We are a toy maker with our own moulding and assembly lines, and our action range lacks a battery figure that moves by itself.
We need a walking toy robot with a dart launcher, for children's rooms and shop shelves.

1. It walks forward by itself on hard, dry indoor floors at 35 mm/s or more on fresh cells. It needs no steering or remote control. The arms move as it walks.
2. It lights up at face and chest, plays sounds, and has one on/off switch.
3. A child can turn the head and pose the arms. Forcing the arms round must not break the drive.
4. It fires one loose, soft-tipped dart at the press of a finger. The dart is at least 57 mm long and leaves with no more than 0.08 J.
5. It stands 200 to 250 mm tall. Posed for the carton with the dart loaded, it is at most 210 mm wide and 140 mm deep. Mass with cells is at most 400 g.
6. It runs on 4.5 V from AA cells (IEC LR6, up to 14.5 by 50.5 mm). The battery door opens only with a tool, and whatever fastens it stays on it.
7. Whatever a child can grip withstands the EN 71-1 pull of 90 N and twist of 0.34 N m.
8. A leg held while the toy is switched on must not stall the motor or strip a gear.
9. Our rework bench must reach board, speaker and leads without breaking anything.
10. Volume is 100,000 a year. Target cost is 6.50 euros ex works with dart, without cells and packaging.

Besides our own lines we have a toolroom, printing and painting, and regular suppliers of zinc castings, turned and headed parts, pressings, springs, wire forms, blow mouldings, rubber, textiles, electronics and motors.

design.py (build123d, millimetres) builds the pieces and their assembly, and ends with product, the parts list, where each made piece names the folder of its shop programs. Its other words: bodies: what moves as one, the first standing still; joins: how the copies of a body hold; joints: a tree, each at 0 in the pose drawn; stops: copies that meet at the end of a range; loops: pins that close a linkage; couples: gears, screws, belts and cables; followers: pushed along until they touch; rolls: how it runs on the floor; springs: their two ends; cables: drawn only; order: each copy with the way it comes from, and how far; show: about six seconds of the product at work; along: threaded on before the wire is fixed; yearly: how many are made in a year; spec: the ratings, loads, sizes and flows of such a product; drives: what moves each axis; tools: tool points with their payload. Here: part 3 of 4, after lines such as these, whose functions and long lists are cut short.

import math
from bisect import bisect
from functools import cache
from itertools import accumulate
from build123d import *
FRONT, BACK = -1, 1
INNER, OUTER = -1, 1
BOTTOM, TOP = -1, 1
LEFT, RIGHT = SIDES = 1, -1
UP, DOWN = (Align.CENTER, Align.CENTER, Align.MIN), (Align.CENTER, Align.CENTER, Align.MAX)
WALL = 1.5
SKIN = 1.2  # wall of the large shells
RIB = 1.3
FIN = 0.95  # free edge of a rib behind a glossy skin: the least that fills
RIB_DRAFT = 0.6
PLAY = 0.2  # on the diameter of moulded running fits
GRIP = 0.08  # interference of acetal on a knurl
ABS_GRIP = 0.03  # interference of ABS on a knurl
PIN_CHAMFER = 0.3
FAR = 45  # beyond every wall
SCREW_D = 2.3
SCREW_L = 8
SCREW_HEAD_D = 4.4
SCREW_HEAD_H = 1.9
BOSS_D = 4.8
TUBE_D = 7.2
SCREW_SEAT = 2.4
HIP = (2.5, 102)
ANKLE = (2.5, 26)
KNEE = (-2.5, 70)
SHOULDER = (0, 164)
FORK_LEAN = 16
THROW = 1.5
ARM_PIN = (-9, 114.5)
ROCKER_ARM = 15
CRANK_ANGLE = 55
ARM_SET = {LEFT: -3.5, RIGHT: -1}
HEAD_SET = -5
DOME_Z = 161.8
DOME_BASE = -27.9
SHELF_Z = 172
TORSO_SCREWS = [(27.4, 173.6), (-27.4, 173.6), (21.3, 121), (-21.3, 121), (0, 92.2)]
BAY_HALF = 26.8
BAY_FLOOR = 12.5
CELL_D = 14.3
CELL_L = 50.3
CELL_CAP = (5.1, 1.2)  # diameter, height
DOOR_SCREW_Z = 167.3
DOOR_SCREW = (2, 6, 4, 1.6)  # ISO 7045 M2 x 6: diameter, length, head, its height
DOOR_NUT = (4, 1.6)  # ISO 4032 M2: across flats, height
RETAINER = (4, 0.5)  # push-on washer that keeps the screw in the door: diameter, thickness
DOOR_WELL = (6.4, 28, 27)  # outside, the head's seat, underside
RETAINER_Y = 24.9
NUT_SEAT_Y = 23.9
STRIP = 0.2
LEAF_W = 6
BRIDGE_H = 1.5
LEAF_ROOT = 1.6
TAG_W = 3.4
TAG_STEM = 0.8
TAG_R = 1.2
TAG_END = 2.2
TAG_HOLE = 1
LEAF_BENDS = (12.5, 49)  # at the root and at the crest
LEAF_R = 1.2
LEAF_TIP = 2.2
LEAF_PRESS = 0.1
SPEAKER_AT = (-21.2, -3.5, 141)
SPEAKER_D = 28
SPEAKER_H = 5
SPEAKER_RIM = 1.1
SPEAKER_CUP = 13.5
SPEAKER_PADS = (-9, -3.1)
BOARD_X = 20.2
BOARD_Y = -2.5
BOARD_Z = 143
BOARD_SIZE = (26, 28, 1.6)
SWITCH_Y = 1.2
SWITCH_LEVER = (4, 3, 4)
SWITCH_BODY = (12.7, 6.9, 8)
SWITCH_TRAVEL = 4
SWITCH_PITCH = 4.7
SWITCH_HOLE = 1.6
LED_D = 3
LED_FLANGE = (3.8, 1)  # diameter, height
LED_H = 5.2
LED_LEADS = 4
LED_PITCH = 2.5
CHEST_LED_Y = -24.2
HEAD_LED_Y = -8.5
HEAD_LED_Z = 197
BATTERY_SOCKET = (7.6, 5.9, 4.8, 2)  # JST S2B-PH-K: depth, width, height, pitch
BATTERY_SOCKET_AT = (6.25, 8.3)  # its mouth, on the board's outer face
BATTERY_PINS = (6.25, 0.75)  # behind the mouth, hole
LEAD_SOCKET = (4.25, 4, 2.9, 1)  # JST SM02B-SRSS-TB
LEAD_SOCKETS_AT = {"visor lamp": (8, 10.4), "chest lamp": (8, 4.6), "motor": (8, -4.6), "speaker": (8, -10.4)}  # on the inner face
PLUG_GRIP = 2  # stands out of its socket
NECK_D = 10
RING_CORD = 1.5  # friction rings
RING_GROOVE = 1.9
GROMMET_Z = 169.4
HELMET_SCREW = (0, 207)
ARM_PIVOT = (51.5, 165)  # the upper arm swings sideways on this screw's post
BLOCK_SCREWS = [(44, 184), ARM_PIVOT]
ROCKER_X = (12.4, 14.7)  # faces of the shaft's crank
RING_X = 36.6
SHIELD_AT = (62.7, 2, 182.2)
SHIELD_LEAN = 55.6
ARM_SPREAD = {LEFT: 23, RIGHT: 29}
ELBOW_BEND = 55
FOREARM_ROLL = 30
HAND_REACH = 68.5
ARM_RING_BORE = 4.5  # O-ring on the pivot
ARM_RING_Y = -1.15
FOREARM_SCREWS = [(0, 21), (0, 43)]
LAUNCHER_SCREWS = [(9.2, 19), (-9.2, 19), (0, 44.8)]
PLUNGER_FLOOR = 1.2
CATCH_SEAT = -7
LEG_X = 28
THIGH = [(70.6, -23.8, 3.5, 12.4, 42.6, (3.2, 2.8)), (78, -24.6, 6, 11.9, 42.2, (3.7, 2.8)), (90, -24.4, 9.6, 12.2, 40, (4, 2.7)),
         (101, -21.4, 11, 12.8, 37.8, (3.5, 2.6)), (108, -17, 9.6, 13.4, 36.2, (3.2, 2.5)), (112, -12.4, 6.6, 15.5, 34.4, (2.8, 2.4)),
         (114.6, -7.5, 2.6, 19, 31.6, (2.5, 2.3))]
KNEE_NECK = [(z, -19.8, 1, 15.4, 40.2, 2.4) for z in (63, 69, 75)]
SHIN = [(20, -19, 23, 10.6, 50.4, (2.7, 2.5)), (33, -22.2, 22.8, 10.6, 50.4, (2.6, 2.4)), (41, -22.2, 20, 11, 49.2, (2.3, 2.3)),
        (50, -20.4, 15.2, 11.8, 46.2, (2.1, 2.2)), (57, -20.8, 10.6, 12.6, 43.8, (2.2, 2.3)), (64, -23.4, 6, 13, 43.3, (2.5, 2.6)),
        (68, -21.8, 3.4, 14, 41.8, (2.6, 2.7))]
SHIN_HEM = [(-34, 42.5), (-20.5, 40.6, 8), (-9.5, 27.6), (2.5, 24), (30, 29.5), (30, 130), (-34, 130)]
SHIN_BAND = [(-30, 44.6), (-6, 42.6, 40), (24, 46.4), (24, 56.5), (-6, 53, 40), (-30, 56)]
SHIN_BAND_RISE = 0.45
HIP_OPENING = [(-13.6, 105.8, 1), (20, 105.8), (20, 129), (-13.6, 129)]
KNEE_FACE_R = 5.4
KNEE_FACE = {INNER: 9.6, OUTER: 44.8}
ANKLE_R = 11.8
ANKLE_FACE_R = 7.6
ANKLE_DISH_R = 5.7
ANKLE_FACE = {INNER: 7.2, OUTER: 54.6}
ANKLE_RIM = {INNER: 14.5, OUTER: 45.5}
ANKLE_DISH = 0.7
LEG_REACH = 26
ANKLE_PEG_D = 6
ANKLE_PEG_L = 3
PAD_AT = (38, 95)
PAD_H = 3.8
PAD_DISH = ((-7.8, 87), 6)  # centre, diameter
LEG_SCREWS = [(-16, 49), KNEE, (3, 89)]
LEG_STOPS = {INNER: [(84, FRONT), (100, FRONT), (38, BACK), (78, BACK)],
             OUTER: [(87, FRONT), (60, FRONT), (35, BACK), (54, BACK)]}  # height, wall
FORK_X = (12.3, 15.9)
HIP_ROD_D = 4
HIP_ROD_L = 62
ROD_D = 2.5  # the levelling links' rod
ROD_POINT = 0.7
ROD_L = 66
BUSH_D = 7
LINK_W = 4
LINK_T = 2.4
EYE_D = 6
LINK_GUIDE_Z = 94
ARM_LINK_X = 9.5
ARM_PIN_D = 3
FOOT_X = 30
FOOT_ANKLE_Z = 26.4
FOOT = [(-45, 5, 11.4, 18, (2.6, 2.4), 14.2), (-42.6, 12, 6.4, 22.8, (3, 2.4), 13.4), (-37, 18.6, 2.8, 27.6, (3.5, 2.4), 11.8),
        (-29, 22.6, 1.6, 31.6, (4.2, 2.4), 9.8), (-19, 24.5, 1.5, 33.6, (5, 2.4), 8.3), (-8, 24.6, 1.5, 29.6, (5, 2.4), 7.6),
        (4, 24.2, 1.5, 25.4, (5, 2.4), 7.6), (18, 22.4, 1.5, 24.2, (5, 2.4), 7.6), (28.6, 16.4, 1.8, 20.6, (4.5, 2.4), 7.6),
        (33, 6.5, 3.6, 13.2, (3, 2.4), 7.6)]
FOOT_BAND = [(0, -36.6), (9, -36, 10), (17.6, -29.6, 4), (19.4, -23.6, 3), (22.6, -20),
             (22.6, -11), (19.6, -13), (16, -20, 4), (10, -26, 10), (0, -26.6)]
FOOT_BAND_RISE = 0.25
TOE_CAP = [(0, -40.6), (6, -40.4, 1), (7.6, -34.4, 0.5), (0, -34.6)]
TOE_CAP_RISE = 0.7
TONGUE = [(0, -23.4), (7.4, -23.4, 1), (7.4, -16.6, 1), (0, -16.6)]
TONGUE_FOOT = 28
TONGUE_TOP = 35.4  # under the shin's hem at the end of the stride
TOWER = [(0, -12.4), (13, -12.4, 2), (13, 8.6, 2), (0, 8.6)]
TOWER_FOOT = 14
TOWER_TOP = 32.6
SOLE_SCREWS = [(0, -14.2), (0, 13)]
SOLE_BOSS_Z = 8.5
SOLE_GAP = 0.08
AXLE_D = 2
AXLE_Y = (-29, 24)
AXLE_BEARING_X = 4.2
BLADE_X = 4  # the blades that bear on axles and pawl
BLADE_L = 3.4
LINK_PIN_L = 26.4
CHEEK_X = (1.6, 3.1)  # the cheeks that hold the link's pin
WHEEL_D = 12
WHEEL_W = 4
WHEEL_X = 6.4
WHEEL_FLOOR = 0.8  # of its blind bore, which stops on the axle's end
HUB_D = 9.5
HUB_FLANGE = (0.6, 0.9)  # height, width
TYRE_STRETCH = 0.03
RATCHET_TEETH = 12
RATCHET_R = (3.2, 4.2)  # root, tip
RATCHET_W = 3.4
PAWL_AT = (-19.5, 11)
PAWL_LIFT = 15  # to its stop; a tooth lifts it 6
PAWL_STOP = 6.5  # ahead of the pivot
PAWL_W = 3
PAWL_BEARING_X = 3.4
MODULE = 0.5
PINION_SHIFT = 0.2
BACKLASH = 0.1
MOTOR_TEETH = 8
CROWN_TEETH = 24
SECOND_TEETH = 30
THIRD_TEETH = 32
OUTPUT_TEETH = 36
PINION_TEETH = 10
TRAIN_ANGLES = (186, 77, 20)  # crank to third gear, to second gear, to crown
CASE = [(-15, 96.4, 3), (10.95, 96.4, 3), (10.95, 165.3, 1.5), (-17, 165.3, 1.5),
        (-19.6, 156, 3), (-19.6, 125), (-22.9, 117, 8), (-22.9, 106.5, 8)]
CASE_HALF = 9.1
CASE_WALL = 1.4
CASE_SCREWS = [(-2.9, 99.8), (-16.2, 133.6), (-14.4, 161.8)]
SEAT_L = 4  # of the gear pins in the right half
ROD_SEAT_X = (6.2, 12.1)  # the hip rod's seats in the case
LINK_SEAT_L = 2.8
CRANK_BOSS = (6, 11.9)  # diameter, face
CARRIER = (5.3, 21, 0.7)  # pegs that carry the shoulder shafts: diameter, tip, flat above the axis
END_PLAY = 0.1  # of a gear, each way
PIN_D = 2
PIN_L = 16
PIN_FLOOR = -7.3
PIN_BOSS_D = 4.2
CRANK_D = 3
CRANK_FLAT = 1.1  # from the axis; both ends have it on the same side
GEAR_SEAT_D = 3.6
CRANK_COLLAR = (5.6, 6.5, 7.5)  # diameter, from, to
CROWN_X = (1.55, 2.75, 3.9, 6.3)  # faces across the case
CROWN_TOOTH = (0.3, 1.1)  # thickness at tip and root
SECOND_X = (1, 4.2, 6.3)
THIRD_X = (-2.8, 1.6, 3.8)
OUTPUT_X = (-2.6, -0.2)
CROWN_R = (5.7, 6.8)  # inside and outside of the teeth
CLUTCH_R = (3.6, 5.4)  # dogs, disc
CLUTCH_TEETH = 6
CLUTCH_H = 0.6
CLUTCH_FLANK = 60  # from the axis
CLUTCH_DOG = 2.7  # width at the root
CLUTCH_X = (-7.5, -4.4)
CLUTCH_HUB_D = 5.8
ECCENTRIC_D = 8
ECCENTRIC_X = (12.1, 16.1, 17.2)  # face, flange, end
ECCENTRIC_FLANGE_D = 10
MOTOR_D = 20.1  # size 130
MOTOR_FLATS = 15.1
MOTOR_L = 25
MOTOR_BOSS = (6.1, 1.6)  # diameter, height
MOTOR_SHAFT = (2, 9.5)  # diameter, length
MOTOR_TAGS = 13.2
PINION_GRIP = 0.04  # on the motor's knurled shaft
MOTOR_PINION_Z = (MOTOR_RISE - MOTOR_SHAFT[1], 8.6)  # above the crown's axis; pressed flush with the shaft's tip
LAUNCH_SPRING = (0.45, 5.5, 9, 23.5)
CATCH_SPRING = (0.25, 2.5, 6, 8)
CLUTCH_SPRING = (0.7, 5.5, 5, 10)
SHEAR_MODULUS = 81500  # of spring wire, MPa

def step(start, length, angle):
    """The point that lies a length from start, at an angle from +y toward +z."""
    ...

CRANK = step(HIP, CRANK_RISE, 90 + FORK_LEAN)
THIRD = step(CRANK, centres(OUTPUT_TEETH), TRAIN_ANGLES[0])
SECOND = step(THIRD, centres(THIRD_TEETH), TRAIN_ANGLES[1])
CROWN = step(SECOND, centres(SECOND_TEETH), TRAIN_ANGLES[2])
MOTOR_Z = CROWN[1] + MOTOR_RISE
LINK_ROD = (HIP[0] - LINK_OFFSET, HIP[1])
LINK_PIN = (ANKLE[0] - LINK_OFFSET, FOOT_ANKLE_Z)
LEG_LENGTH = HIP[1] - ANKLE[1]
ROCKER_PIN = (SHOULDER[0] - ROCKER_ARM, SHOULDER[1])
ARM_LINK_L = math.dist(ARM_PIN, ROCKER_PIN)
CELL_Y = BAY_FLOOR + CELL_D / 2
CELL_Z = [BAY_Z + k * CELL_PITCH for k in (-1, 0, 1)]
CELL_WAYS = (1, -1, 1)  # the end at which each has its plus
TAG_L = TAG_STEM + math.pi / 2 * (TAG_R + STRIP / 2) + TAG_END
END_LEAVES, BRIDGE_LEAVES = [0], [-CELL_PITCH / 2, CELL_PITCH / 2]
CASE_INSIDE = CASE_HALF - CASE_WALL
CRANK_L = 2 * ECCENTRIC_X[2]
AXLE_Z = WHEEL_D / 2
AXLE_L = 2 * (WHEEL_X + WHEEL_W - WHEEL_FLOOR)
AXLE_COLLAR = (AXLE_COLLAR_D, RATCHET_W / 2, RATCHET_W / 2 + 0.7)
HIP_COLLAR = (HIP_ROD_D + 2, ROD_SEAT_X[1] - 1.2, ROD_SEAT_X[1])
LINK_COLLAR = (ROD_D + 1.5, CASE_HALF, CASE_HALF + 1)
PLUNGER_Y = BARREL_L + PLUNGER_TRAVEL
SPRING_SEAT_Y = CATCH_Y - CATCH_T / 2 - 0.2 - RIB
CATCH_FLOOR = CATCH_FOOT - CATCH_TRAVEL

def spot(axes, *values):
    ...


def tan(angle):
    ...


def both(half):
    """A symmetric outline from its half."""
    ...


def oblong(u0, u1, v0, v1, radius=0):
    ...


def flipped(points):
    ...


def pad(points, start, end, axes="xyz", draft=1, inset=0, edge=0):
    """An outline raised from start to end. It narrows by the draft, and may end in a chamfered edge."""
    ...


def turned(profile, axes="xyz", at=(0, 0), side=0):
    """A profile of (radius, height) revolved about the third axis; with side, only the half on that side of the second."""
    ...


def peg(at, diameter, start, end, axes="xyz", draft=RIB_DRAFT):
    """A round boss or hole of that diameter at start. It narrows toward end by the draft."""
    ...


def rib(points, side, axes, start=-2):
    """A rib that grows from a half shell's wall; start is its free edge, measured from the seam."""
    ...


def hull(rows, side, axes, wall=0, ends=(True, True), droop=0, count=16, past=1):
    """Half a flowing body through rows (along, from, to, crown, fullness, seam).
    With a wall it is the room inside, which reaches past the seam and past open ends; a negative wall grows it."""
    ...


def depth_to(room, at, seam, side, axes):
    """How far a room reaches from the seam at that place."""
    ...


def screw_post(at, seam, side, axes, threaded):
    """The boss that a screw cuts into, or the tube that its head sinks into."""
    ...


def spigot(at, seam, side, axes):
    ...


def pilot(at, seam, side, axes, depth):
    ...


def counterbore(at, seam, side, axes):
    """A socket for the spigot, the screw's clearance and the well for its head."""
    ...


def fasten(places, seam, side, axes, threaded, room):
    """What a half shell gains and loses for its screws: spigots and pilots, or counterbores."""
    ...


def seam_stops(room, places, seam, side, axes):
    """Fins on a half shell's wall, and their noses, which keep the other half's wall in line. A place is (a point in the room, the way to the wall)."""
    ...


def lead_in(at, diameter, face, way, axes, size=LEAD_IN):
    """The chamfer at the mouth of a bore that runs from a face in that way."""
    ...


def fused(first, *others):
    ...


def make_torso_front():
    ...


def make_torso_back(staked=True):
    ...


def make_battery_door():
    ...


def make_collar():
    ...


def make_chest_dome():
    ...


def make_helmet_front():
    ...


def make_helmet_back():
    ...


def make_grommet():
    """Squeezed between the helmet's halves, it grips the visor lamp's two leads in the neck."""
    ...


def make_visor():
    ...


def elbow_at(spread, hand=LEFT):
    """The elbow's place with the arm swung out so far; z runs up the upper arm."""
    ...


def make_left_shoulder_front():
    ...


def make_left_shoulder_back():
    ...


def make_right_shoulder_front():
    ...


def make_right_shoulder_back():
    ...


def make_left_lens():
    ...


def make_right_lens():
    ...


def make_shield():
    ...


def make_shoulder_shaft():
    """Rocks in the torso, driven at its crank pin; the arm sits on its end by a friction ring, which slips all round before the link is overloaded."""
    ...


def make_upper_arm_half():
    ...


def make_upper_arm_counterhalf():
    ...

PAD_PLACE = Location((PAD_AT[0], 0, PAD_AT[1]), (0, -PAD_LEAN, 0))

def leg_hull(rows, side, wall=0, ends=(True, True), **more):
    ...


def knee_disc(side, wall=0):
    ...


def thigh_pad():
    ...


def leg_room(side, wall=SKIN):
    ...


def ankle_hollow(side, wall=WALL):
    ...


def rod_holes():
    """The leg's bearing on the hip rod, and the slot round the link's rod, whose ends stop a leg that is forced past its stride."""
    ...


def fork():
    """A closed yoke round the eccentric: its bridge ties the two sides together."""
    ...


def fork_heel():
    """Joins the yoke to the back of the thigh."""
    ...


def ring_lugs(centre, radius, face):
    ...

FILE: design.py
def leg_half(side):
    face, rim, foot = ANKLE_FACE[side], ANKLE_RIM[side], FOOT_X + side * (TOWER[1][0] + 0.25)
    fins, noses = seam_stops(leg_room(side), [((KNEE[0] - 5, z), wall) for z, wall in LEG_STOPS[side]], LEG_X, side, "yzx")
    with BuildPart() as room:
        add(leg_room(side))
        add(fins, mode=Mode.SUBTRACT)
        add([screw_post(at, LEG_X, side, "yzx", side == OUTER) for at in LEG_SCREWS], mode=Mode.SUBTRACT)
        add(peg(HIP, BUSH_D - 0.3, LEG_X - 2 * side, LEG_X + 20 * side, "yzx", -RIB_DRAFT), mode=Mode.SUBTRACT)
        y, half, floor = LINK_ROD[0], LINK_W / 2 + 0.2, FOOT_X + LINK_T / 2 + 0.3
        guide = pad(oblong(y - half - 2.4, y + half + 2.4, LINK_GUIDE_Z, LINK_GUIDE_Z + FIN), LEG_X - 2 * side, LEG_X + 20 * side, "yzx", -RIB_DRAFT)
        notch = [(floor, y - half), (floor, y + half), (LEG_X + 0.8, y + half + 0.03), (LEG_X - 1, y + half + 1.6),
                 (LEG_X - 1, y - half - 1.6), (LEG_X + 0.8, y - half - 0.03)]
        if side == OUTER:  # a comb holds the link's eye in line with its rod
            guide -= pad(notch, LINK_GUIDE_Z - 1, LINK_GUIDE_Z + 2, "xyz", 0)
        add(guide, mode=Mode.SUBTRACT)
    spigots, holes = fasten(LEG_SCREWS, LEG_X, side, "yzx", side == OUTER, leg_room(side))
    with BuildPart() as shell:
        add(leg_hull(SHIN, side))
        add(leg_hull(SHIN, side, -SHIN_BAND_RISE) & pad(SHIN_BAND, LEG_X - side, LEG_X + LEG_REACH * side, "yzx"))
        add(pad(SHIN_HEM, LEG_X - side, LEG_X + LEG_REACH * side, "yzx"), mode=Mode.INTERSECT)
        add(leg_hull(KNEE_NECK, side, count=3))
        add(leg_hull(THIGH, side, count=14))
        add(knee_disc(side))
        if side == OUTER:
            add(thigh_pad())
            add(peg((PAD_DISH[0][0], PAD_DISH[0][1] - PAD_AT[1]), PAD_DISH[1], PAD_H + 1, PAD_H - 0.5, "yzx", 30).moved(PAD_PLACE),
                mode=Mode.SUBTRACT)
        add(room.part, mode=Mode.SUBTRACT)
        # Ankle disc, and the peg that the foot turns on
        add(turned([(0, rim), (ANKLE_R + 0.1, rim), (ANKLE_R, face - 3.6 * side, 1.2), (ANKLE_FACE_R, face, 0.6), (ANKLE_DISH_R + 0.3, face),
                    (ANKLE_DISH_R, face - ANKLE_DISH * side), (0, face - ANKLE_DISH * side)], "yzx", ANKLE))
        add(ankle_hollow(side), mode=Mode.SUBTRACT)
        r, tip = ANKLE_PEG_D / 2, foot - side * ANKLE_PEG_L
        add(turned([(r - 1.3, tip), (r - 0.4, tip), (r, tip + 0.4 * side), (r, foot), (r + 1, foot), (r + 1.2, face - 1.6 * side),
                    (r - 1.5, face - 1.6 * side)], "yzx", ANKLE))
        if side == OUTER:
            add(spigots)
            add(ring_lugs(KNEE, KNEE_FACE_R, KNEE_FACE[side]) + ring_lugs(ANKLE, ANKLE_FACE_R, face))
            add(peg(HIP, HIP_ROD_D + PLAY, LEG_X - 1, HIP_ROD_L / 2 + 3, "yzx", 0.5), mode=Mode.SUBTRACT)
        else:  # the fork for the eccentric and the pin for the arm's link
            add(fork_heel())
            add(pad(HIP_OPENING, LEG_X + 1, FORK_X[0] - 4, "yzx"), mode=Mode.SUBTRACT)
            add(fork())
            add(turned([(0, FORK_X[0] + 1), (ARM_PIN_D / 2, FORK_X[0] + 1), (ARM_PIN_D / 2, ARM_LINK_X + 0.3),
                        (ARM_PIN_D / 2 - 0.3, ARM_LINK_X), (0, ARM_LINK_X)], "yzx", ARM_PIN))
            add(rod_holes() + [lead_in(HIP, HIP_ROD_D + PLAY, FORK_X[0], 1, "yzx")], mode=Mode.SUBTRACT)
        add(noses)
        add(holes, mode=Mode.SUBTRACT)
    return shell.part


@cache
def make_left_leg_outer():
    return leg_half(OUTER)


@cache
def make_left_leg_inner():
    return leg_half(INNER)


def make_right_leg_outer():
    return mirror(make_left_leg_outer(), Plane.YZ)


def make_right_leg_inner():
    return mirror(make_left_leg_inner(), Plane.YZ)


def link(length, width, top_hole, bottom_hole):
    """A flat bar with an eye at each end; it hangs from the origin along -y."""
    with BuildPart() as bar:
        with BuildSketch():
            with Locations((0, -length / 2)):
                Rectangle(width, length)
            for y, hole in ((0, top_hole), (-length, bottom_hole)):
                with Locations((0, y)):
                    Circle(EYE_D / 2)
                    Circle(hole / 2, mode=Mode.SUBTRACT)
        extrude(amount=LINK_T)
        add([lead_in((0, y), hole, 0, 1, "xyz") for y, hole in ((0, top_hole), (-length, bottom_hole))], mode=Mode.SUBTRACT)
    return bar.part


def make_levelling_link():
    return link(LEG_LENGTH, LINK_W, ROD_D + PLAY, AXLE_D + PLAY)


def make_arm_link():
    return link(ARM_LINK_L, LINK_W - 0.6, ARM_PIN_D + PLAY, ARM_PIN_D + PLAY)


# ---------------------------------------------------------------- Feet

def shoe(side, wall=0, lift=0):
    rows = [(y, -half, half, top if side > 0 else bottom, full[side > 0], seam + lift) for y, half, bottom, top, full, seam in FOOT]
    return hull(rows, side, "yxz", wall, count=20)


def ankle_scoops(wall=0):
    """Room for the leg's ankle discs beside the tower, open upward."""
    r, y, z, half = ANKLE_R + 0.8 + wall, ANKLE[0], FOOT_ANKLE_Z, TOWER[1][0] + 0.25 - wall
    trough = [(y - r, z - r, r - 0.4), (y + r, z - r, r - 0.4), (y + r + 0.8, z + 14), (y - r - 0.8, z + 14)]
    return [pad(trough, s * 5, s * 30, "yzx", 0) - pad(oblong(-half, half, -FAR, FAR), z - 15, z + 16) for s in (1, -1)]


@cache
def foot_room(wall=WALL):
    with BuildPart() as room:
        add(shoe(TOP, SKIN))
        add(pad(both(TOWER), TOWER_FOOT, TOWER_TOP - wall, "xyz", 1, wall - 0.6))
        add(pad(both(TONGUE), TONGUE_FOOT, TONGUE_TOP - SKIN, "xyz", 6, SKIN))
        add(ankle_scoops(wall), mode=Mode.SUBTRACT)
    return room.part


def ankle_bores():
    return [peg((ANKLE[0], FOOT_ANKLE_Z), ANKLE_PEG_D + PLAY, s * 10.5, s * 32, "yzx", -0.5)
            for s in (1, -1)] + [peg(LINK_PIN, AXLE_D - ABS_GRIP, s * 1, s * 32, "yzx", 0) for s in (1, -1)]


def pawl_outline():
    """About its pivot; the last two corners are the ends of its back."""
    y, z = AXLE_Y[0] - PAWL_AT[0], AXLE_Z - PAWL_AT[1]
    return [(y + 0.05, z + RATCHET_R[1] + 0.4), (y + 0.05, z + RATCHET_R[0] + 0.03), (y + 2.2, z + RATCHET_R[0] + 0.72), (0, -1.6),
            (0, 1.6), (y + 1, z + RATCHET_R[1] + 1.4)]


def foot_blades():
    """Two pairs of thin blades bear on the axles and the pawl's pins.
    A web ties each pair; the front one stops the pawl far short of its dead centre."""
    heel, toe = (complex(*p) * complex(*step((0, 0), 1, -PAWL_LIFT)) for p in pawl_outline()[-2:])
    stop = PAWL_AT[1] + heel.imag + (toe - heel).imag * (-PAWL_STOP - heel.real) / (toe - heel).real + 0.02
    (front, rear), half, axle, pin = AXLE_Y, BLADE_L / 2, AXLE_Z + AXLE_D / 2 + 0.1, PAWL_AT[1] + AXLE_D / 2 + 0.1
    frames = [([(front - half, axle), (front + half, axle), (PAWL_AT[0] - 3.6, pin), (PAWL_AT[0] + half, pin)], PAWL_AT[0] - PAWL_STOP, stop),
              ([(rear - half, axle), (rear + half, axle)], rear - FIN / 2, axle + 2)]
    blades = []
    for hem, web, foot in frames:
        first, last = hem[0][0], hem[-1][0]
        profile = pad([(first - 1, axle), *hem[1:-1], (last + 1, hem[-1][1]), (last + 1, FAR), (first - 1, FAR)], -2 * BLADE_X, 2 * BLADE_X, "yzx", 0)
        plates = [pad(oblong(s * BLADE_X - FIN / 2, s * BLADE_X + FIN / 2, first, last), axle - 1, FAR, "xyz", -RIB_DRAFT) for s in (1, -1)]
        blades.append(fused(*plates, pad(oblong(-BLADE_X, BLADE_X, web, web + FIN), foot, FAR, "xyz", -RIB_DRAFT)) & profile)
    return blades


def make_foot_upper():
    reach = lambda at: depth_to(foot_room(), at, 0, TOP, "xyz")
    with BuildPart() as upper:
        add(shoe(TOP))
        add(shoe(TOP, -FOOT_BAND_RISE, 1) & pad(both(FOOT_BAND), 5, 40))
        add(shoe(TOP, -TOE_CAP_RISE, 1) & pad(both(TOE_CAP), 16, 40))
        add(pad(both(TONGUE), TONGUE_FOOT, TONGUE_TOP, "xyz", 6, edge=0.8))
        add(pad(both(TOWER), TOWER_FOOT, TOWER_TOP, "xyz", 1, -0.6, 1))
        add(ankle_scoops(), mode=Mode.SUBTRACT)
        add(foot_room().cut(*foot_blades()), mode=Mode.SUBTRACT)
        add([blade & pad(oblong(-FAR, FAR, -FAR, FAR), 0, TOWER_FOOT) for blade in foot_blades()])  # they reach past the seam
        add([peg(at, BOSS_D, SOLE_BOSS_Z, reach(at) + 0.8, "xyz", -RIB_DRAFT) for at in SOLE_SCREWS])
        add([spigot(at, SOLE_BOSS_Z, TOP, "xyz") for at in SOLE_SCREWS])
        add([pad(oblong(s * CHEEK_X[0], s * CHEEK_X[1], LINK_PIN[0] - 5.4, LINK_PIN[0] + 4.4), TOWER_TOP - 0.8, LINK_PIN[1] - 3.4, "xyz", RIB_DRAFT)
             for s in (1, -1)])
        add([pilot(at, SOLE_BOSS_Z, TOP, "xyz", reach(at) - SOLE_BOSS_Z - 0.5) for at in SOLE_SCREWS], mode=Mode.SUBTRACT)
        add(pad(oblong(-LINK_T / 2 - 0.25, LINK_T / 2 + 0.25, LINK_PIN[0] - 3.3, LINK_PIN[0] + 3.3), TOWER_TOP + 1, TOWER_TOP - 3, "xyz"),
            mode=Mode.SUBTRACT)  # for the link
        add(ankle_bores(), mode=Mode.SUBTRACT)
    return upper.part


def wheel_windows():
    wheel_r, ratchet_r, ratchet_x = WHEEL_D / 2 + 0.4, RATCHET_R[1] + 0.2, RATCHET_W / 2 + 0.6
    windows = [oblong(s * (WHEEL_X - 0.4), s * (WHEEL_X + WHEEL_W + 0.8), y - wheel_r, y + wheel_r, 0.6) for s in (1, -1) for y in AXLE_Y]
    windows.append(oblong(-ratchet_x, ratchet_x, AXLE_Y[0] - ratchet_r, AXLE_Y[0] + ratchet_r, 0.6))
    return [pad(window, 0, AXLE_Z + 2, "xyz", -1) for window in windows]


def make_sole():
    floor = FOOT[5][2] + 0.8
    def bearing(x, y, z):
        notch = pad([(y - AXLE_D / 2 - 0.1, z - AXLE_D / 2 - 0.1, 1), (y + AXLE_D / 2 + 0.1, z - AXLE_D / 2 - 0.1, 1), (y + AXLE_D / 2 + 0.2, z + 3),
                     (y - AXLE_D / 2 - 0.2, z + 3)], x - 3, x + 3, "yzx", 0)
        return pad(oblong(x - 1.4, x + 1.4, y - 2.8, y + 2.8), z + AXLE_D / 2 - 0.1, floor, "xyz", -1) - notch
    with BuildPart() as sole:
        add(shoe(BOTTOM, lift=-SOLE_GAP))
        add(shoe(BOTTOM, SKIN), mode=Mode.SUBTRACT)
        add([bearing(s * AXLE_BEARING_X, y, AXLE_Z) for s in (1, -1) for y in AXLE_Y] + [bearing(s * PAWL_BEARING_X, *PAWL_AT) for s in (1, -1)])
        add([peg(at, TUBE_D, SOLE_BOSS_Z, 0, "xyz", -RIB_DRAFT) & shoe(BOTTOM, SKIN / 2, 4) for at in SOLE_SCREWS])
        add([counterbore(at, SOLE_BOSS_Z, BOTTOM, "xyz") for at in SOLE_SCREWS], mode=Mode.SUBTRACT)
        add(wheel_windows(), mode=Mode.SUBTRACT)
    return sole.part


def wheel(diameter, flange):
    """A disc with a cored face, a blind hub for the axle and perhaps a flange for the tyre."""
    r, bore = diameter / 2, (AXLE_D - GRIP) / 2
    rim = [(r + flange, 0), (r + flange, HUB_FLANGE[1]), (r, HUB_FLANGE[1])] if flange else [(r - 0.3, 0), (r, 0.3)]
    with BuildPart() as disc:
        with BuildSketch(Plane.XZ):
            Polygon((bore + 0.2, 0), *rim, (r - 0.05, WHEEL_W - 0.3), (r - 0.35, WHEEL_W), (r - 1.1, WHEEL_W), (r - 1.2, WALL), (bore + 1.3, WALL),
                    (bore + 1.2, WHEEL_W), (0, WHEEL_W), (0, WHEEL_W - WHEEL_FLOOR), (bore, WHEEL_W - WHEEL_FLOOR), (bore, 0.2), align=None)
        revolve(axis=Axis.Z)
    return disc.part


def make_wheel():
    return wheel(WHEEL_D, 0)


def make_tyre_hub():
    return wheel(HUB_D, HUB_FLANGE[0])


def make_tyre():
    with BuildPart() as tyre:
        Cylinder(WHEEL_D / 2, WHEEL_W - 1, align=(Align.CENTER, Align.CENTER, Align.MIN))
        chamfer(tyre.edges().group_by(Axis.Z)[-1], 0.3)
        Hole(HUB_D * (1 - TYRE_STRETCH) / 2)
    return tyre.part


def make_ratchet():
    root, tip = RATCHET_R
    pitch = 360 / RATCHET_TEETH
    with BuildPart() as ratchet:
        with BuildSketch():
            Polygon(*(step((0, 0), r, k * pitch + a) for k in range(RATCHET_TEETH) for r, a in ((root, 0), (tip, 0), (tip, 3))), align=None)
            Circle((AXLE_D - GRIP) / 2, mode=Mode.SUBTRACT)
        extrude(amount=RATCHET_W / 2, both=True)
        add(lead_in((0, 0), AXLE_D - GRIP, RATCHET_W / 2, -1, "xyz", 0.2), mode=Mode.SUBTRACT)
    return ratchet.part


def make_pawl():
    """Falls into the ratchet by its weight, and stands against the teeth when the foot is pushed back."""
    with BuildPart() as pawl:
        with BuildSketch():
            Polygon(*pawl_outline(), align=None)
            Circle(1.9)
        extrude(amount=PAWL_W / 2, both=True)
        Cylinder(AXLE_D / 2, 2 * (PAWL_BEARING_X + 1.1))
    return pawl.part


# ---------------------------------------------------------------- Gearbox

def gear_outline(teeth, shift=0):
    """Involute teeth of 20 degrees, one of them centred on +x."""
    pitch, angle = MODULE * teeth / 2, math.radians(20)
    base, tip, root = pitch * math.cos(angle), pitch + MODULE * (1 + min(shift, 0.1)), pitch - MODULE * (1.25 - shift)
    involute = lambda a: math.tan(a) - a
    half = lambda r: math.degrees((math.pi / 2 + 2 * shift * math.tan(angle) - BACKLASH / 2 / MODULE) / teeth + involute(angle) - involute(math.acos(min(base / r, 1))))
    start = max(base, root)
    edges = []
    for k in range(teeth):
        point = lambda r, way, tooth=k: step((0, 0), r, 360 * tooth / teeth + way * half(r))
        for way in (-1, 1):
            edges.append(Edge.make_three_point_arc(*(point(r, way) for r in (start, (start + tip) / 2, tip))))
            if root < start:
                edges.append(Edge.make_line(point(root, way), point(start, way)))
        edges += [Edge.make_line(point(tip, -1), point(tip, 1)), Edge.make_line(point(root, 1), point(root, -1, k + 1))]
    return Face(Wire(edges))


def teeth(count, start, end, shift=0):
    return Solid.extrude(gear_outline(count, shift).translate((0, 0, start)), (0, 0, end - start))


def compound_gear(count, wheel_faces, pinion_faces):
    with BuildPart() as gear:
        add(teeth(count, *wheel_faces))
        add(teeth(PINION_TEETH, *pinion_faces, PINION_SHIFT))
        Hole(PIN_D / 2 + 0.06)
    return gear.part


def make_motor_pinion():
    with BuildPart() as pinion:
        add(teeth(MOTOR_TEETH, 0, MOTOR_PINION_Z[1] - MOTOR_PINION_Z[0], PINION_SHIFT))
        Hole((MOTOR_SHAFT[0] - PINION_GRIP) / 2)
    return pinion.part


def make_crown_gear():
    (tip, root, back, end), (top, foot) = CROWN_X, CROWN_TOOTH
    with BuildPart() as crown:
        with Locations((0, 0, root)):
            Cylinder(CROWN_R[1], back - root, align=(Align.CENTER, Align.CENTER, Align.MIN))
        with BuildSketch(Plane.YZ.offset(CROWN_R[0])) as tooth:
            Polygon((-foot / 2, root + 0.05), (-top / 2, tip), (top / 2, tip), (foot / 2, root + 0.05), align=None)
        one = extrude(tooth.sketch, CROWN_R[1] - CROWN_R[0] - 0.05, mode=Mode.PRIVATE)
        with PolarLocations(0, CROWN_TEETH):
            add(one)
        add(teeth(PINION_TEETH, back, end, PINION_SHIFT))
        add(peg((0, 0), PIN_BOSS_D - 0.2, root, SECOND_X[0], "xyz", 0))
        Hole(PIN_D / 2 + 0.04)
    return crown.part


def make_second_gear():
    return compound_gear(SECOND_TEETH, SECOND_X[1:], SECOND_X[:2])


def make_third_gear():
    return compound_gear(THIRD_TEETH, THIRD_X[1:], THIRD_X[:2])


def clutch_dogs(grown):
    """Teeth with sloping flanks on the clutch's face; they ride out of the gear when a leg is held."""
    z, half, high, flank = OUTPUT_X[0], CLUTCH_DOG / 2 + grown, CLUTCH_H + grown, tan(CLUTCH_FLANK)
    dog = pad([(-half, z - 0.3), (half, z - 0.3), (half, z), (half - high * flank, z + high), (high * flank - half, z + high), (-half, z)],
              CLUTCH_R[0] - 4 * grown, CLUTCH_R[1] - 0.3 + 4 * grown, "yzx", 0)
    return [dog.rotate(Axis.Z, 360 * k / CLUTCH_TEETH) for k in range(CLUTCH_TEETH)]


def make_output_gear():
    with BuildPart() as gear:
        add(teeth(OUTPUT_TEETH, *OUTPUT_X))
        Hole(GEAR_SEAT_D / 2 + 0.06)
        add(clutch_dogs(0.04), mode=Mode.SUBTRACT)
    return gear.part


def make_clutch():
    """Pressed on up to the crankshaft's step, which so sets the spring's preload."""
    with BuildPart() as clutch:
        add(peg((0, 0), 2 * CLUTCH_R[1], OUTPUT_X[0], CLUTCH_X[1], "xyz", 1))
        add(peg((0, 0), CLUTCH_HUB_D, CLUTCH_X[1], CLUTCH_X[0], "xyz", 1))
        add(clutch_dogs(0))
        Hole((CRANK_D - GRIP) / 2)
        add(lead_in((0, 0), CRANK_D - GRIP, OUTPUT_X[0], -1, "xyz", 0.15), mode=Mode.SUBTRACT)
    return clutch.part


def make_eccentric():
    """Its flat lies parallel to the throw, so that two of them, back to back, stand half a turn apart. The flange keeps the leg on its rod."""
    face, flange, end = ECCENTRIC_X
    r, bore = ECCENTRIC_D / 2, (CRANK_D - GRIP) / 2
    with BuildPart() as eccentric:
        add(turned([(0, face), (r - 0.35, face), (r - 0.04, face + 0.3), (r, flange), (ECCENTRIC_FLANGE_D / 2, flange),
                    (ECCENTRIC_FLANGE_D / 2, end), (0, end)], at=(THROW, 0)))
        add(turned([(0, face), (bore + 0.15, face), (bore, face + 0.2), (bore, end), (0, end)])
            & pad(oblong(-r, r, -r, CRANK_FLAT - GRIP / 4), face, end, "xyz", 0), mode=Mode.SUBTRACT)
    return eccentric.part


def wire_pin(diameter, length, collar=None, point=PIN_CHAMFER):
    # Where plastic is pressed on, a straight knurl is rolled in; it is drawn plain
    with BuildPart() as pin:
        Cylinder(diameter / 2, length)
        chamfer(pin.edges().filter_by(GeomType.CIRCLE), point)
        if collar:
            add(peg((0, 0), *collar, "xyz", 0))
    return pin.part


def make_crankshaft():
    with BuildPart() as shaft:
        add(wire_pin(CRANK_D, CRANK_L, CRANK_COLLAR))
        add(peg((0, 0), GEAR_SEAT_D, OUTPUT_X[0], CRANK_COLLAR[1], "xyz", 0))
        for s in (1, -1):  # the flats clock the eccentrics, and their ends stop them
            add(pad(oblong(-CRANK_D, CRANK_D, CRANK_FLAT, CRANK_D), s * ECCENTRIC_X[0], s * CRANK_L, "xyz", 0), mode=Mode.SUBTRACT)
    return shaft.part


def make_hip_rod():
    return wire_pin(HIP_ROD_D, HIP_ROD_L, HIP_COLLAR, ROD_POINT)


def make_link_rod():
    return wire_pin(ROD_D, ROD_L, LINK_COLLAR, ROD_POINT)


def make_axle():
    return wire_pin(AXLE_D, AXLE_L, AXLE_COLLAR)


def make_gear_pin():
    return wire_pin(PIN_D, PIN_L)


def make_link_pin():
    return wire_pin(AXLE_D, LINK_PIN_L)


def case_notches():
    """The opening for the motor's tags and rear bearing."""
    y, half = CROWN[0], MOTOR_TAGS / 2 + 1.8
    return [pad([(y - half - 0.1, 0), (y - half, 3.3, 0.5), (y + half, 3.3, 0.5), (y + half + 0.1, 0), (y + half, -3.3, 0.5), (y - half, -3.3, 0.5)],
                MOTOR_Z + MOTOR_L - 1, CASE[2][1] + 1, "yxz", 0)]


def case_bores(side):
    """The crankshaft's bearing and the seats of the two rods; in the left half also the open seats of the gear pins, which take any length of pin."""
    bores = [(CRANK, CRANK_D + 0.12), (HIP, HIP_ROD_D - ABS_GRIP), (LINK_ROD, ROD_D - ABS_GRIP)]
    bores += [(at, PIN_D + 0.06) for at in (CROWN, SECOND, THIRD) if side == LEFT]
    return [peg(at, diameter, side * 3, side * (ROD_SEAT_X[1] + 1), "yzx", 0) for at, diameter in bores]


def carrier(side):
    """The peg that holds a shoulder shaft in line until the torso's bearings take it, and the bar that it is pushed up to."""
    (diameter, tip, flat), (y, z), r = CARRIER, SHOULDER, CARRIER[0] / 2
    pin = turned([(0, side * (CASE_HALF - 0.6)), (r + 0.06, side * (CASE_HALF - 0.6)), (r - 0.15, side * (tip - 0.7)),
                  (r - 0.8, side * tip), (0, side * tip)], "yzx", SHOULDER)
    return [pin & pad(oblong(y - diameter, y + diameter, z - diameter, z + flat), side * (CASE_HALF - 0.6), side * (tip + 1), "yzx", RIB_DRAFT),
            pad(oblong(y - r - 1, y + r + 1, z - RIB, z), side * (CASE_HALF - 0.6), side * (ROCKER_X[0] - 0.1), "yzx")]


def gearbox_half(side):
    """The left (+x) or right half. Bosses reach in from the wall and keep each gear in its plane."""
    inside, outside, y = side * CASE_INSIDE, side * (CASE_HALF - 0.5), CROWN[0]
    hip_face = HIP_COLLAR[1] if side == LEFT else -ROD_SEAT_X[1]
    reach = {CROWN: (SECOND_X[0], CROWN_X[3]), SECOND: SECOND_X[::2], THIRD: THIRD_X[::2]}
    with BuildPart() as room:
        add(pad(CASE, -side, inside, "yzx", RIB_DRAFT, CASE_WALL - 0.1))
        cradle = rib(oblong(y - MOTOR_D / 2 - RIB - 0.2, CASE[1][0], MOTOR_Z - WALL, MOTOR_Z - 0.15), side, "yzx")
        add(cradle - peg((0, y), MOTOR_BOSS[0] + 0.1, MOTOR_Z - 3, MOTOR_Z + 1, "xyz", 0), mode=Mode.SUBTRACT)
        add(rib(oblong(y - MOTOR_D / 2 - RIB - 0.2, y - MOTOR_D / 2 - 0.15, MOTOR_Z - 1, CASE[2][1]), side, "yzx"), mode=Mode.SUBTRACT)
        add([screw_post(at, 0, side, "yzx", side > 0) for at in CASE_SCREWS], mode=Mode.SUBTRACT)
        add([peg(HIP, BUSH_D, side * ROD_SEAT_X[0], side * 12, "yzx", -1),
             peg(LINK_ROD, ROD_D + 3.2, side * (CASE_HALF - LINK_SEAT_L), side * 12, "yzx", -1)], mode=Mode.SUBTRACT)
    with BuildPart() as case:
        add(pad(CASE, 0, side * CASE_HALF, "yzx", RIB_DRAFT, edge=0.4))
        add(room.part, mode=Mode.SUBTRACT)
        add([peg(HIP, BUSH_D, outside, hip_face, "yzx", 1), peg(CRANK, CRANK_BOSS[0], outside, side * CRANK_BOSS[1], "yzx", 1), *carrier(side)])
        for at, faces in reach.items():
            end = faces[side > 0] + side * END_PLAY
            add(peg(at, PIN_BOSS_D, end, inside + side * 0.5, "yzx", -RIB_DRAFT))
            add(lead_in(at, PIN_D + 0.1, end, side, "yzx", 0.25), mode=Mode.SUBTRACT)
            if side == RIGHT:  # the pin's knurled end is pressed in to the floor
                r, seat = (PIN_D - ABS_GRIP) / 2, PIN_FLOOR + SEAT_L
                add(turned([(0, PIN_FLOOR), (r, PIN_FLOOR), (r, seat - 0.3), (PIN_D / 2 + 0.03, seat), (PIN_D / 2 + 0.08, end), (0, end)], "yzx", at),
                    mode=Mode.SUBTRACT)
        add(case_bores(side), mode=Mode.SUBTRACT)
        mouths = [(HIP, HIP_ROD_D, hip_face), (LINK_ROD, ROD_D, CASE_HALF)] if side == LEFT else [
            (HIP, HIP_ROD_D, -ROD_SEAT_X[0]), (LINK_ROD, ROD_D, LINK_SEAT_L - CASE_HALF)]
        add([lead_in(*mouth, -1, "yzx", 0.3) for mouth in mouths] + [lead_in(CRANK, CRANK_D + 0.12, inside, side, "yzx", 0.3)], mode=Mode.SUBTRACT)
        if side > 0:
            add([spigot(at, 0, side, "yzx") for at in CASE_SCREWS])
        add(case_notches() + [pilot(at, 0, side, "yzx", CASE_INSIDE) if side > 0 else counterbore(at, 0, side, "yzx") for at in CASE_SCREWS],
            mode=Mode.SUBTRACT)
    return case.part


def make_gearbox_left():
    return gearbox_half(1)


def make_gearbox_right():
    return gearbox_half(-1)


# ---------------------------------------------------------------- Springs, contacts and board

def coil(spring, length):
    wire, outside = spring[:2]
    with BuildPart() as tube:
        with BuildSketch():
            Circle(outside / 2)
            Circle(outside / 2 - wire, mode=Mode.SUBTRACT)
        extrude(amount=length)
    return tube.part


LAUNCH_FITTED = SPRING_SEAT_Y - PLUNGER_Y - PLUNGER_FLOOR - 0.1
CATCH_FITTED = CATCH_SEAT - CATCH_FLOOR
CLUTCH_FITTED = CRANK_COLLAR[1] - OUTPUT_X[1]


def slip_torque(friction):
    """N m at which the dogs ride out; the gear also rubs on its teeth and in its bore as it lifts."""
    wire, outside, coils, free = CLUTCH_SPRING
    force = SHEAR_MODULUS * wire ** 4 / (8 * (outside - wire) ** 3 * coils) * (free - CLUTCH_FITTED + CLUTCH_H)
    lifts = tan(CLUTCH_FLANK - math.degrees(math.atan(friction))) / ((sum(CLUTCH_R) - 0.3) / 2)
    rubs = 2 * friction / (MODULE * OUTPUT_TEETH / 2 * math.cos(math.radians(20)))
    return force / (lifts - rubs) / 1000


def make_launch_spring():
    return coil(LAUNCH_SPRING, LAUNCH_FITTED)


def make_release_spring():
    return coil(CATCH_SPRING, CATCH_FITTED)


def make_clutch_spring():
    return coil(CLUTCH_SPRING, CLUTCH_FITTED)


def leaf_run():
    """The straight of a contact's leaf that brings its crest onto the cell."""
    up, down = (math.radians(a) for a in LEAF_BENDS)
    rise = BAY_HALF - CELL_L / 2 + LEAF_PRESS
    return (rise - (LEAF_R + STRIP) * 2 * (1 - math.cos(up)) - STRIP * math.cos(up)) / math.sin(up)


def contact(places, folded=True):
    """Spring leaves on a strip that stands on the bay's floor (y = 0); z points at the cell. Each leaf has a solder tag, folded behind the floor after fitting."""
    up, down = LEAF_BENDS
    with BuildPart() as strip:
        with BuildSketch(), Locations((0, BRIDGE_H / 2)):
            Rectangle(max(places) - min(places) + LEAF_W, BRIDGE_H)
        extrude(amount=STRIP)
        for x in places:
            with BuildSketch(Plane.YZ.offset(x)):
                with BuildLine():
                    root = Line((0, STRIP / 2), (LEAF_ROOT, STRIP / 2))
                    knee = JernArc(root @ 1, root % 1, LEAF_R + STRIP / 2, up)
                    arm = PolarLine(knee @ 1, leaf_run(), up)
                    crown = JernArc(arm @ 1, arm % 1, LEAF_R + STRIP / 2, -down)
                    PolarLine(crown @ 1, LEAF_TIP, up - down)
                trace(line_width=STRIP)
            extrude(amount=LEAF_W / 2, both=True)
            with BuildSketch(Plane.YZ.offset(x)):
                with BuildLine():
                    end = Line((0, STRIP / 2), (-TAG_STEM if folded else -TAG_L, STRIP / 2))
                    if folded:
                        fold = JernArc(end @ 1, end % 1, TAG_R + STRIP / 2, -90)
                        end = PolarLine(fold @ 1, TAG_END, 90)
                trace(line_width=STRIP)
            extrude(amount=TAG_W / 2, both=True)
            eye = end @ 1 - (end % 1) * (TAG_HOLE + 0.1)
            with Locations(Plane(origin=(x, eye.X, eye.Y), z_dir=(0, 1, 0) if folded else (0, 0, 1))):
                Hole(TAG_HOLE / 2, STRIP)
    return strip.part


def make_end_contact():
    return contact(END_LEAVES)


def make_bridge_contact():
    return contact(BRIDGE_LEAVES)

def switch_pins():
    return [(SWITCH_Y - BOARD_Y + k * SWITCH_PITCH, 0) for k in (-1, 0, 1)]


def battery_pins():
    u, v = BATTERY_SOCKET_AT
    return [(u - BATTERY_PINS[0], v + s * BATTERY_SOCKET[3] / 2) for s in (-1, 1)]


def make_board():
    with BuildPart() as board:
        with BuildSketch():
            Rectangle(*BOARD_SIZE[:2])
            with Locations(*switch_pins()):
                Circle(SWITCH_HOLE / 2, mode=Mode.SUBTRACT)
            with Locations(*battery_pins()):
                Circle(BATTERY_PINS[1] / 2, mode=Mode.SUBTRACT)
        extrude(amount=BOARD_SIZE[2])
    return board.part


# ---------------------------------------------------------------- Bought parts


def make_screw():
    r, head = SCREW_D / 2, SCREW_HEAD_D / 2
    with BuildPart() as screw:
        add(turned([(0, -SCREW_L), (0.25, -SCREW_L), (r, 0.8 * SCREW_D - SCREW_L), (r, 0), (head, 0), (head, SCREW_HEAD_H, 0.8), (0, SCREW_HEAD_H)]))
        with BuildSketch(Plane.XY.offset(SCREW_HEAD_H)):
            Rectangle(2.4, 0.6)
            Rectangle(0.6, 2.4)
        extrude(amount=-1, mode=Mode.SUBTRACT)
    return screw.part


def make_door_screw():
    diameter, length, head, high = DOOR_SCREW
    with BuildPart() as screw:
        add(turned([(0, -length), (diameter / 2 - 0.25, -length), (diameter / 2, 0.25 - length), (diameter / 2, 0),
                    (head / 2, 0), (head / 2, high, 0.9), (0, high)]))
        with BuildSketch(Plane.XY.offset(high)):
            Rectangle(2, 0.5)
            Rectangle(0.5, 2)
        extrude(amount=-0.9, mode=Mode.SUBTRACT)
    return screw.part


def make_door_nut():
    with BuildPart() as nut:
        with BuildSketch():
            RegularPolygon(DOOR_NUT[0] / 2, 6, major_radius=False)
            Circle(DOOR_SCREW[0] / 2, mode=Mode.SUBTRACT)
        extrude(amount=DOOR_NUT[1])
    return nut.part


def make_screw_retainer():
    with BuildPart() as washer:  # its bore grips the thread
        Cylinder(RETAINER[0] / 2, RETAINER[1], align=UP)
        Hole(DOOR_SCREW[0] / 2)
    return washer.part


def plug_nose(size, grown=0):
    """The part of a plug that enters its socket along -x; a rib on top keys it."""
    depth, width, height, pitch = size
    half, top = width / 2 - 0.5 + grown, height - 0.7 + grown
    return pad(both([(0, 0.4 - grown), (half, 0.4 - grown), (half, top), (pitch / 4, top), (pitch / 4, top + 0.35), (0, top + 0.35)]),
               0, -0.65 * depth, "yzx", 0)


def socket(size, pins=None):
    """Side entry; it stands on z = 0 with its mouth at x = 0."""
    depth, width, height, pitch = size
    with BuildPart() as body:
        Box(depth, width, height, align=(Align.MAX, Align.CENTER, Align.MIN))
        add(plug_nose(size), mode=Mode.SUBTRACT)
        if pins:
            with Locations((-pins, 0, 0)), GridLocations(0, pitch, 1, 2):
                Box(0.5, 0.5, 3.4, align=DOWN)
    return body.part


def plug(size):
    with BuildPart() as housing:
        with Locations((0, 0, 0.2)):
            Box(PLUG_GRIP, size[1] - 0.1, size[2] - 0.3, align=(Align.MIN, Align.CENTER, Align.MIN))
        add(plug_nose(size, 0.01))
    return housing.part


def make_battery_socket():
    return socket(BATTERY_SOCKET, BATTERY_PINS[0])


def make_battery_plug():
    return plug(BATTERY_SOCKET)


def make_lead_socket():
    return socket(LEAD_SOCKET)


def make_lead_plug():
    return plug(LEAD_SOCKET)


def make_friction_ring():
    with BuildPart() as ring:
        Torus((NECK_D + RING_CORD) / 2, RING_CORD / 2)
    return ring.part


def make_arm_ring():
    with BuildPart() as ring:
        Torus((ARM_RING_BORE + RING_CORD) / 2, RING_CORD / 2)
    return ring.part


def make_motor():
    with BuildPart() as motor:
        for diameter, flats, top, length in ((MOTOR_D, MOTOR_FLATS, 0, MOTOR_L - 5), (MOTOR_D - 1, MOTOR_FLATS - 1, 5 - MOTOR_L, 5)):  # can and end cap
            with BuildSketch(Plane.XY.offset(top)):
                Circle(diameter / 2)
                Rectangle(diameter + 1, flats, mode=Mode.INTERSECT)
            extrude(amount=-length)
        fillet(motor.faces().sort_by(Axis.Z)[-1].edges(), 0.9)
        Cylinder(MOTOR_BOSS[0] / 2, MOTOR_BOSS[1], align=UP)
        Cylinder(MOTOR_SHAFT[0] / 2 + 0.02, 2 * MOTOR_BOSS[1] + 2, mode=Mode.SUBTRACT)
        with Locations((0, 0, -MOTOR_L)):
            Cylinder(MOTOR_BOSS[0] / 2, 1.5, align=DOWN)
            with GridLocations(MOTOR_TAGS, 0, 2, 1):
                Box(0.4, 2, 3, align=DOWN)  # tags
    return motor.part


def make_motor_shaft():
    with BuildPart() as shaft:
        with Locations((0, 0, -MOTOR_BOSS[1] - 0.9)):
            Cylinder(MOTOR_SHAFT[0] / 2, MOTOR_SHAFT[1] + MOTOR_BOSS[1] + 0.9, align=UP)
        chamfer(shaft.edges().group_by(Axis.Z)[-1], 0.2)
    return shaft.part


def make_cell():
    r, (cap, high) = CELL_D / 2, CELL_CAP
    with BuildPart() as cell:
        add(turned([(0, 0), (r, 0, 0.45), (r, CELL_L - high, 0.45), (cap / 2, CELL_L - high), (cap / 2, CELL_L), (0, CELL_L)]))
    return cell.part


def make_speaker():
    r, cup = SPEAKER_D / 2, SPEAKER_CUP / 2
    with BuildPart() as speaker:
        add(turned([(0, -1), (cup - 2, -2), (r - 2, -0.5), (r - 2, 0), (r, 0), (r, -SPEAKER_RIM), (r - 2.3, -SPEAKER_RIM), (r - 2.6, -3.1),
                    (cup, -3.1), (cup, -SPEAKER_H, 0.5), (0, -SPEAKER_H)]))
        with Locations((0, *SPEAKER_PADS)):
            Box(5, 3.6, 0.6, align=DOWN)  # solder pads
    return speaker.part


def make_led():
    with BuildPart() as led:
        Cylinder(LED_FLANGE[0] / 2, LED_FLANGE[1], align=UP)
        Cylinder(LED_D / 2, LED_H, align=UP)
        fillet(led.edges().group_by(Axis.Z)[-1], LED_D / 2 - 0.05)
        with GridLocations(LED_PITCH, 0, 2, 1):
            Box(0.5, 0.5, LED_LEADS, align=DOWN)
    return led.part


def make_switch_body():
    with BuildPart() as body:
        Box(*SWITCH_BODY, align=UP)
        with Locations((0, 0, SWITCH_BODY[2])):
            Box(SWITCH_LEVER[0] + SWITCH_TRAVEL + 0.02, SWITCH_LEVER[1] + 0.2, 2, mode=Mode.SUBTRACT)
        with GridLocations(SWITCH_PITCH, 0, 3, 1):
            Box(1.2, 0.4, 3.2, align=DOWN)
    return body.part


def make_switch_lever():
    length, width, height = SWITCH_LEVER
    with BuildPart() as lever:
        with Locations((-SWITCH_TRAVEL / 2, 0, SWITCH_BODY[2] - 0.95)):
            Box(length, width, height + 0.95, align=UP)
        chamfer(lever.edges().group_by(Axis.Z)[-1], 0.3)
    return lever.part


# ---------------------------------------------------------------- Pose and places

def about(centre, angle):
    """A turn about an axis along +x through (y, z)."""
    return Pos(0, *centre) * Rot(angle, 0, 0) * Pos(0, -centre[0], -centre[1])


def across(at, x=0, angle=0):
    """Lays a piece's z along +x, through (y, z)."""
    return Pos(x, *at) * Rot(angle, 0, 0) * Plane.YZ.location


def facing(point, way):
    return Plane(origin=point, z_dir=way).location


def point(place, *local):
    return list((place * Pos(*local)).position)


def way(place, *local):
    return list((place * Pos(*local)).position - place.position)


def heading(start, end):
    return math.degrees(math.atan2(end[1] - start[1], end[0] - start[0]))


def meshed(angle, count, line, other):
    """The angle of a gear with `other` teeth that meshes along `line` with one of `count` teeth at `angle`."""
    return line + 180 + (180 - (angle - line) * count) / other


crank_angle = 90 + FORK_LEAN - CRANK_ANGLE
eccentric_at = {s: step(CRANK, s * THROW, crank_angle) for s in SIDES}
hip_angle = {s: heading(HIP, eccentric_at[s]) - 90 - FORK_LEAN for s in SIDES}
leg_place = {s: about(HIP, hip_angle[s]) for s in SIDES}
ankle_at = {s: point(leg_place[s], s * FOOT_X, *ANKLE) for s in SIDES}
foot_place = {s: Pos(ankle_at[s]) * Pos(0, -ANKLE[0], -FOOT_ANKLE_Z) for s in SIDES}
arm_pin_at = {s: point(leg_place[s], 0, *ARM_PIN)[1:] for s in SIDES}


def rocker_turn(pin):
    """How far the arm's link turns the shoulder shaft from level."""
    reach = math.dist(SHOULDER, pin)
    return heading(SHOULDER, pin) + 180 - math.degrees(math.acos((ROCKER_ARM ** 2 + reach ** 2 - ARM_LINK_L ** 2) / (2 * ROCKER_ARM * reach)))


arm_angle = {s: rocker_turn(arm_pin_at[s]) for s in SIDES}
shaft_place = {s: about(SHOULDER, arm_angle[s]) for s in SIDES}
arm_place = {s: about(SHOULDER, arm_angle[s] + ARM_SET[s]) for s in SIDES}
head_place = Rot(0, 0, HEAD_SET)
rocker_pin_at = {s: point(shaft_place[s], 0, *ROCKER_PIN)[1:] for s in SIDES}
arm_link_place = {s: across(rocker_pin_at[s], s * (ARM_LINK_X + LINK_T + 0.1), heading(arm_pin_at[s], rocker_pin_at[s]) - 90) * Rot(0, 90 + 90 * s, 0)
                  for s in SIDES}
shield_place = {s: arm_place[s] * Location((s * SHIELD_AT[0], *SHIELD_AT[1:]), (0, s * SHIELD_LEAN, 0)) for s in SIDES}
elbow_place = {s: arm_place[s] * elbow_at(ARM_SPREAD[s], s) for s in SIDES}
hand_place = {s: elbow_place[s] * Rot(90 - ELBOW_BEND, 0, 0) * Rot(0, s * (90 - FOREARM_ROLL), 0) * Pos(0, -HAND_REACH, 0) for s in SIDES}
upper_arm_place = {s: elbow_place[s] * Rot(-ELBOW_BEND / 2, 0, 0) * Rot(0, 90, 0) for s in SIDES}
pivot_place = {s: arm_place[s] * Pos(s * ARM_PIVOT[0], 0, ARM_PIVOT[1]) for s in SIDES}
gun = hand_place[RIGHT]
ALONG_Y = Rot(-90, 0, 0)

third_angle = meshed(crank_angle, OUTPUT_TEETH, TRAIN_ANGLES[0], PINION_TEETH)
second_angle = meshed(third_angle, THIRD_TEETH, TRAIN_ANGLES[1], PINION_TEETH)
crown_angle = meshed(second_angle, SECOND_TEETH, TRAIN_ANGLES[2], PINION_TEETH)
pinion_angle = (180 - (crown_angle - 90) * CROWN_TEETH) / MOTOR_TEETH
motor_place = Plane(origin=(0, CROWN[0], MOTOR_Z), x_dir=(0, 1, 0), z_dir=(0, 0, -1)).location
board_place = across((BOARD_Y, BOARD_Z), BOARD_X)
switch_place = board_place * Pos(SWITCH_Y - BOARD_Y, 0, BOARD_SIZE[2])
battery_socket_place = board_place * Pos(*BATTERY_SOCKET_AT, BOARD_SIZE[2])
socket_places = {name: board_place * Pos(*at, 0) * Rot(180, 0, 0) for name, at in LEAD_SOCKETS_AT.items()}
on_door_screw = lambda y: Pos(0, y, DOOR_SCREW_Z) * ALONG_Y
speaker_place = Plane(origin=SPEAKER_AT, x_dir=(0, 0, -1), z_dir=(-1, 0, 0)).location * Rot(0, 0, 180)
led_places = [on * Pos(0, y + LED_FLANGE[1], z) * Rot(90, 0, 0) for on, y, z in ((Pos(), CHEST_LED_Y, DOME_Z), (head_place, HEAD_LED_Y, HEAD_LED_Z))]
contact_place = lambda s, z: Pos(s * BAY_HALF, BAY_FLOOR, z) * Rot(0, -90 * s, 0)
cell_places = [facing((-s * CELL_L / 2, CELL_Y, z), (s, 0, 0)) for z, s in zip(CELL_Z, CELL_WAYS)]
ring_places = [across(SHOULDER, s * RING_X) for s in SIDES] + [Pos(0, 0, SHELF_Z - RING_GROOVE / 2)]
axle_places = [foot_place[s] * across((y, AXLE_Z)) for s in SIDES for y in AXLE_Y]
wheel_places = lambda axles: [axle * Rot(turn, 0, 0) * Pos(0, 0, WHEEL_X) for axle in axles for turn in (0, 180)]


def seated(place, spots, seam, side, axes):
    """The places of the screws that go in from one side of a seam."""
    return [place * facing(spot(axes, *at, seam + side * SCREW_SEAT), spot(axes, 0, 0, side)) for at in spots]


screw_places = {
    "torso": seated(Pos(), TORSO_SCREWS, 0, BACK, "xzy"),
    "gearbox": seated(Pos(), CASE_SCREWS, 0, -1, "yzx"),
    "head": seated(head_place, [HELMET_SCREW], 0, BACK, "xzy"),
    "left shoulder": seated(arm_place[LEFT], BLOCK_SCREWS, 0, BACK, "xzy"),
    "right shoulder": seated(arm_place[RIGHT], flipped(BLOCK_SCREWS), 0, BACK, "xzy"),
    "forearm": seated(hand_place[LEFT], FOREARM_SCREWS, 0, BOTTOM, "xyz"),
    "launcher": seated(gun, LAUNCHER_SCREWS, 0, BOTTOM, "xyz"),
    "left leg": seated(leg_place[LEFT], LEG_SCREWS, LEG_X, -1, "yzx"),
    "right leg": seated(leg_place[RIGHT], LEG_SCREWS, -LEG_X, 1, "yzx"),
    "left foot": seated(foot_place[LEFT], SOLE_SCREWS, SOLE_BOSS_Z, BOTTOM, "xyz"),
    "right foot": seated(foot_place[RIGHT], SOLE_SCREWS, SOLE_BOSS_Z, BOTTOM, "xyz"),
}

if __name__ == "__main__":
    screw, gear_pin, axle, cell, led = make_screw(), make_gear_pin(), make_axle(), make_cell(), make_led()
    shield, upper_arm_half, shoulder_shaft, arm_link = make_shield(), make_upper_arm_half(), make_shoulder_shaft(), make_arm_link()
    foot_upper, sole, free_wheel, tyre_hub, tyre, ratchet, pawl = make_foot_upper(), make_sole(), make_wheel(), make_tyre_hub(), make_tyre(), make_ratchet(), make_pawl()
    levelling_link, eccentric, end_contact, bridge_contact = make_levelling_link(), make_eccentric(), make_end_contact(), make_bridge_contact()
    link_pin, friction_ring, arm_ring, upper_arm_counterhalf = make_link_pin(), make_friction_ring(), make_arm_ring(), make_upper_arm_counterhalf()
    lead_socket, lead_plug = make_lead_socket(), make_lead_plug()
    assembly = Compound(children=[
        Pos() * make_torso_front(),  # Torso front-1
        Pos() * make_torso_back(),  # Torso back-1
        Pos() * make_battery_door(),  # Battery door-1
        on_door_screw(DOOR_WELL[1]) * make_door_screw(),  # Door screw-1
        on_door_screw(RETAINER_Y) * make_screw_retainer(),  # Screw retainer-1
        on_door_screw(NUT_SEAT_Y - DOOR_NUT[1]) * make_door_nut(),  # Door nut-1
        Pos(0, 0, SHELF_Z) * make_collar(),  # Collar-1
        Pos(0, DOME_BASE, DOME_Z) * Rot(90, 0, 0) * make_chest_dome(),  # Chest dome-1
        head_place * make_helmet_front(),  # Helmet front-1
        head_place * make_helmet_back(),  # Helmet back-1
        head_place * make_visor(),  # Visor-1
        Pos(0, 0, GROMMET_Z) * make_grommet(),  # Grommet-1
        arm_place[LEFT] * make_left_shoulder_front(),  # Left shoulder front-1
        arm_place[LEFT] * make_left_shoulder_back(),  # Left shoulder back-1
        arm_place[RIGHT] * make_right_shoulder_front(),  # Right shoulder front-1
        arm_place[RIGHT] * make_right_shoulder_back(),  # Right shoulder back-1
        arm_place[LEFT] * make_left_lens(),  # Left lens-1
        arm_place[RIGHT] * make_right_lens(),  # Right lens-1
        *[shield_place[s] * shield for s in SIDES],  # Shield
        *[upper_arm_place[s] * upper_arm_half for s in SIDES],  # Upper arm half
        *[upper_arm_place[s] * upper_arm_counterhalf for s in SIDES],  # Upper arm counterhalf
        *[pivot_place[s] * Pos(0, ARM_RING_Y, 0) * ALONG_Y * arm_ring for s in SIDES],  # Arm ring
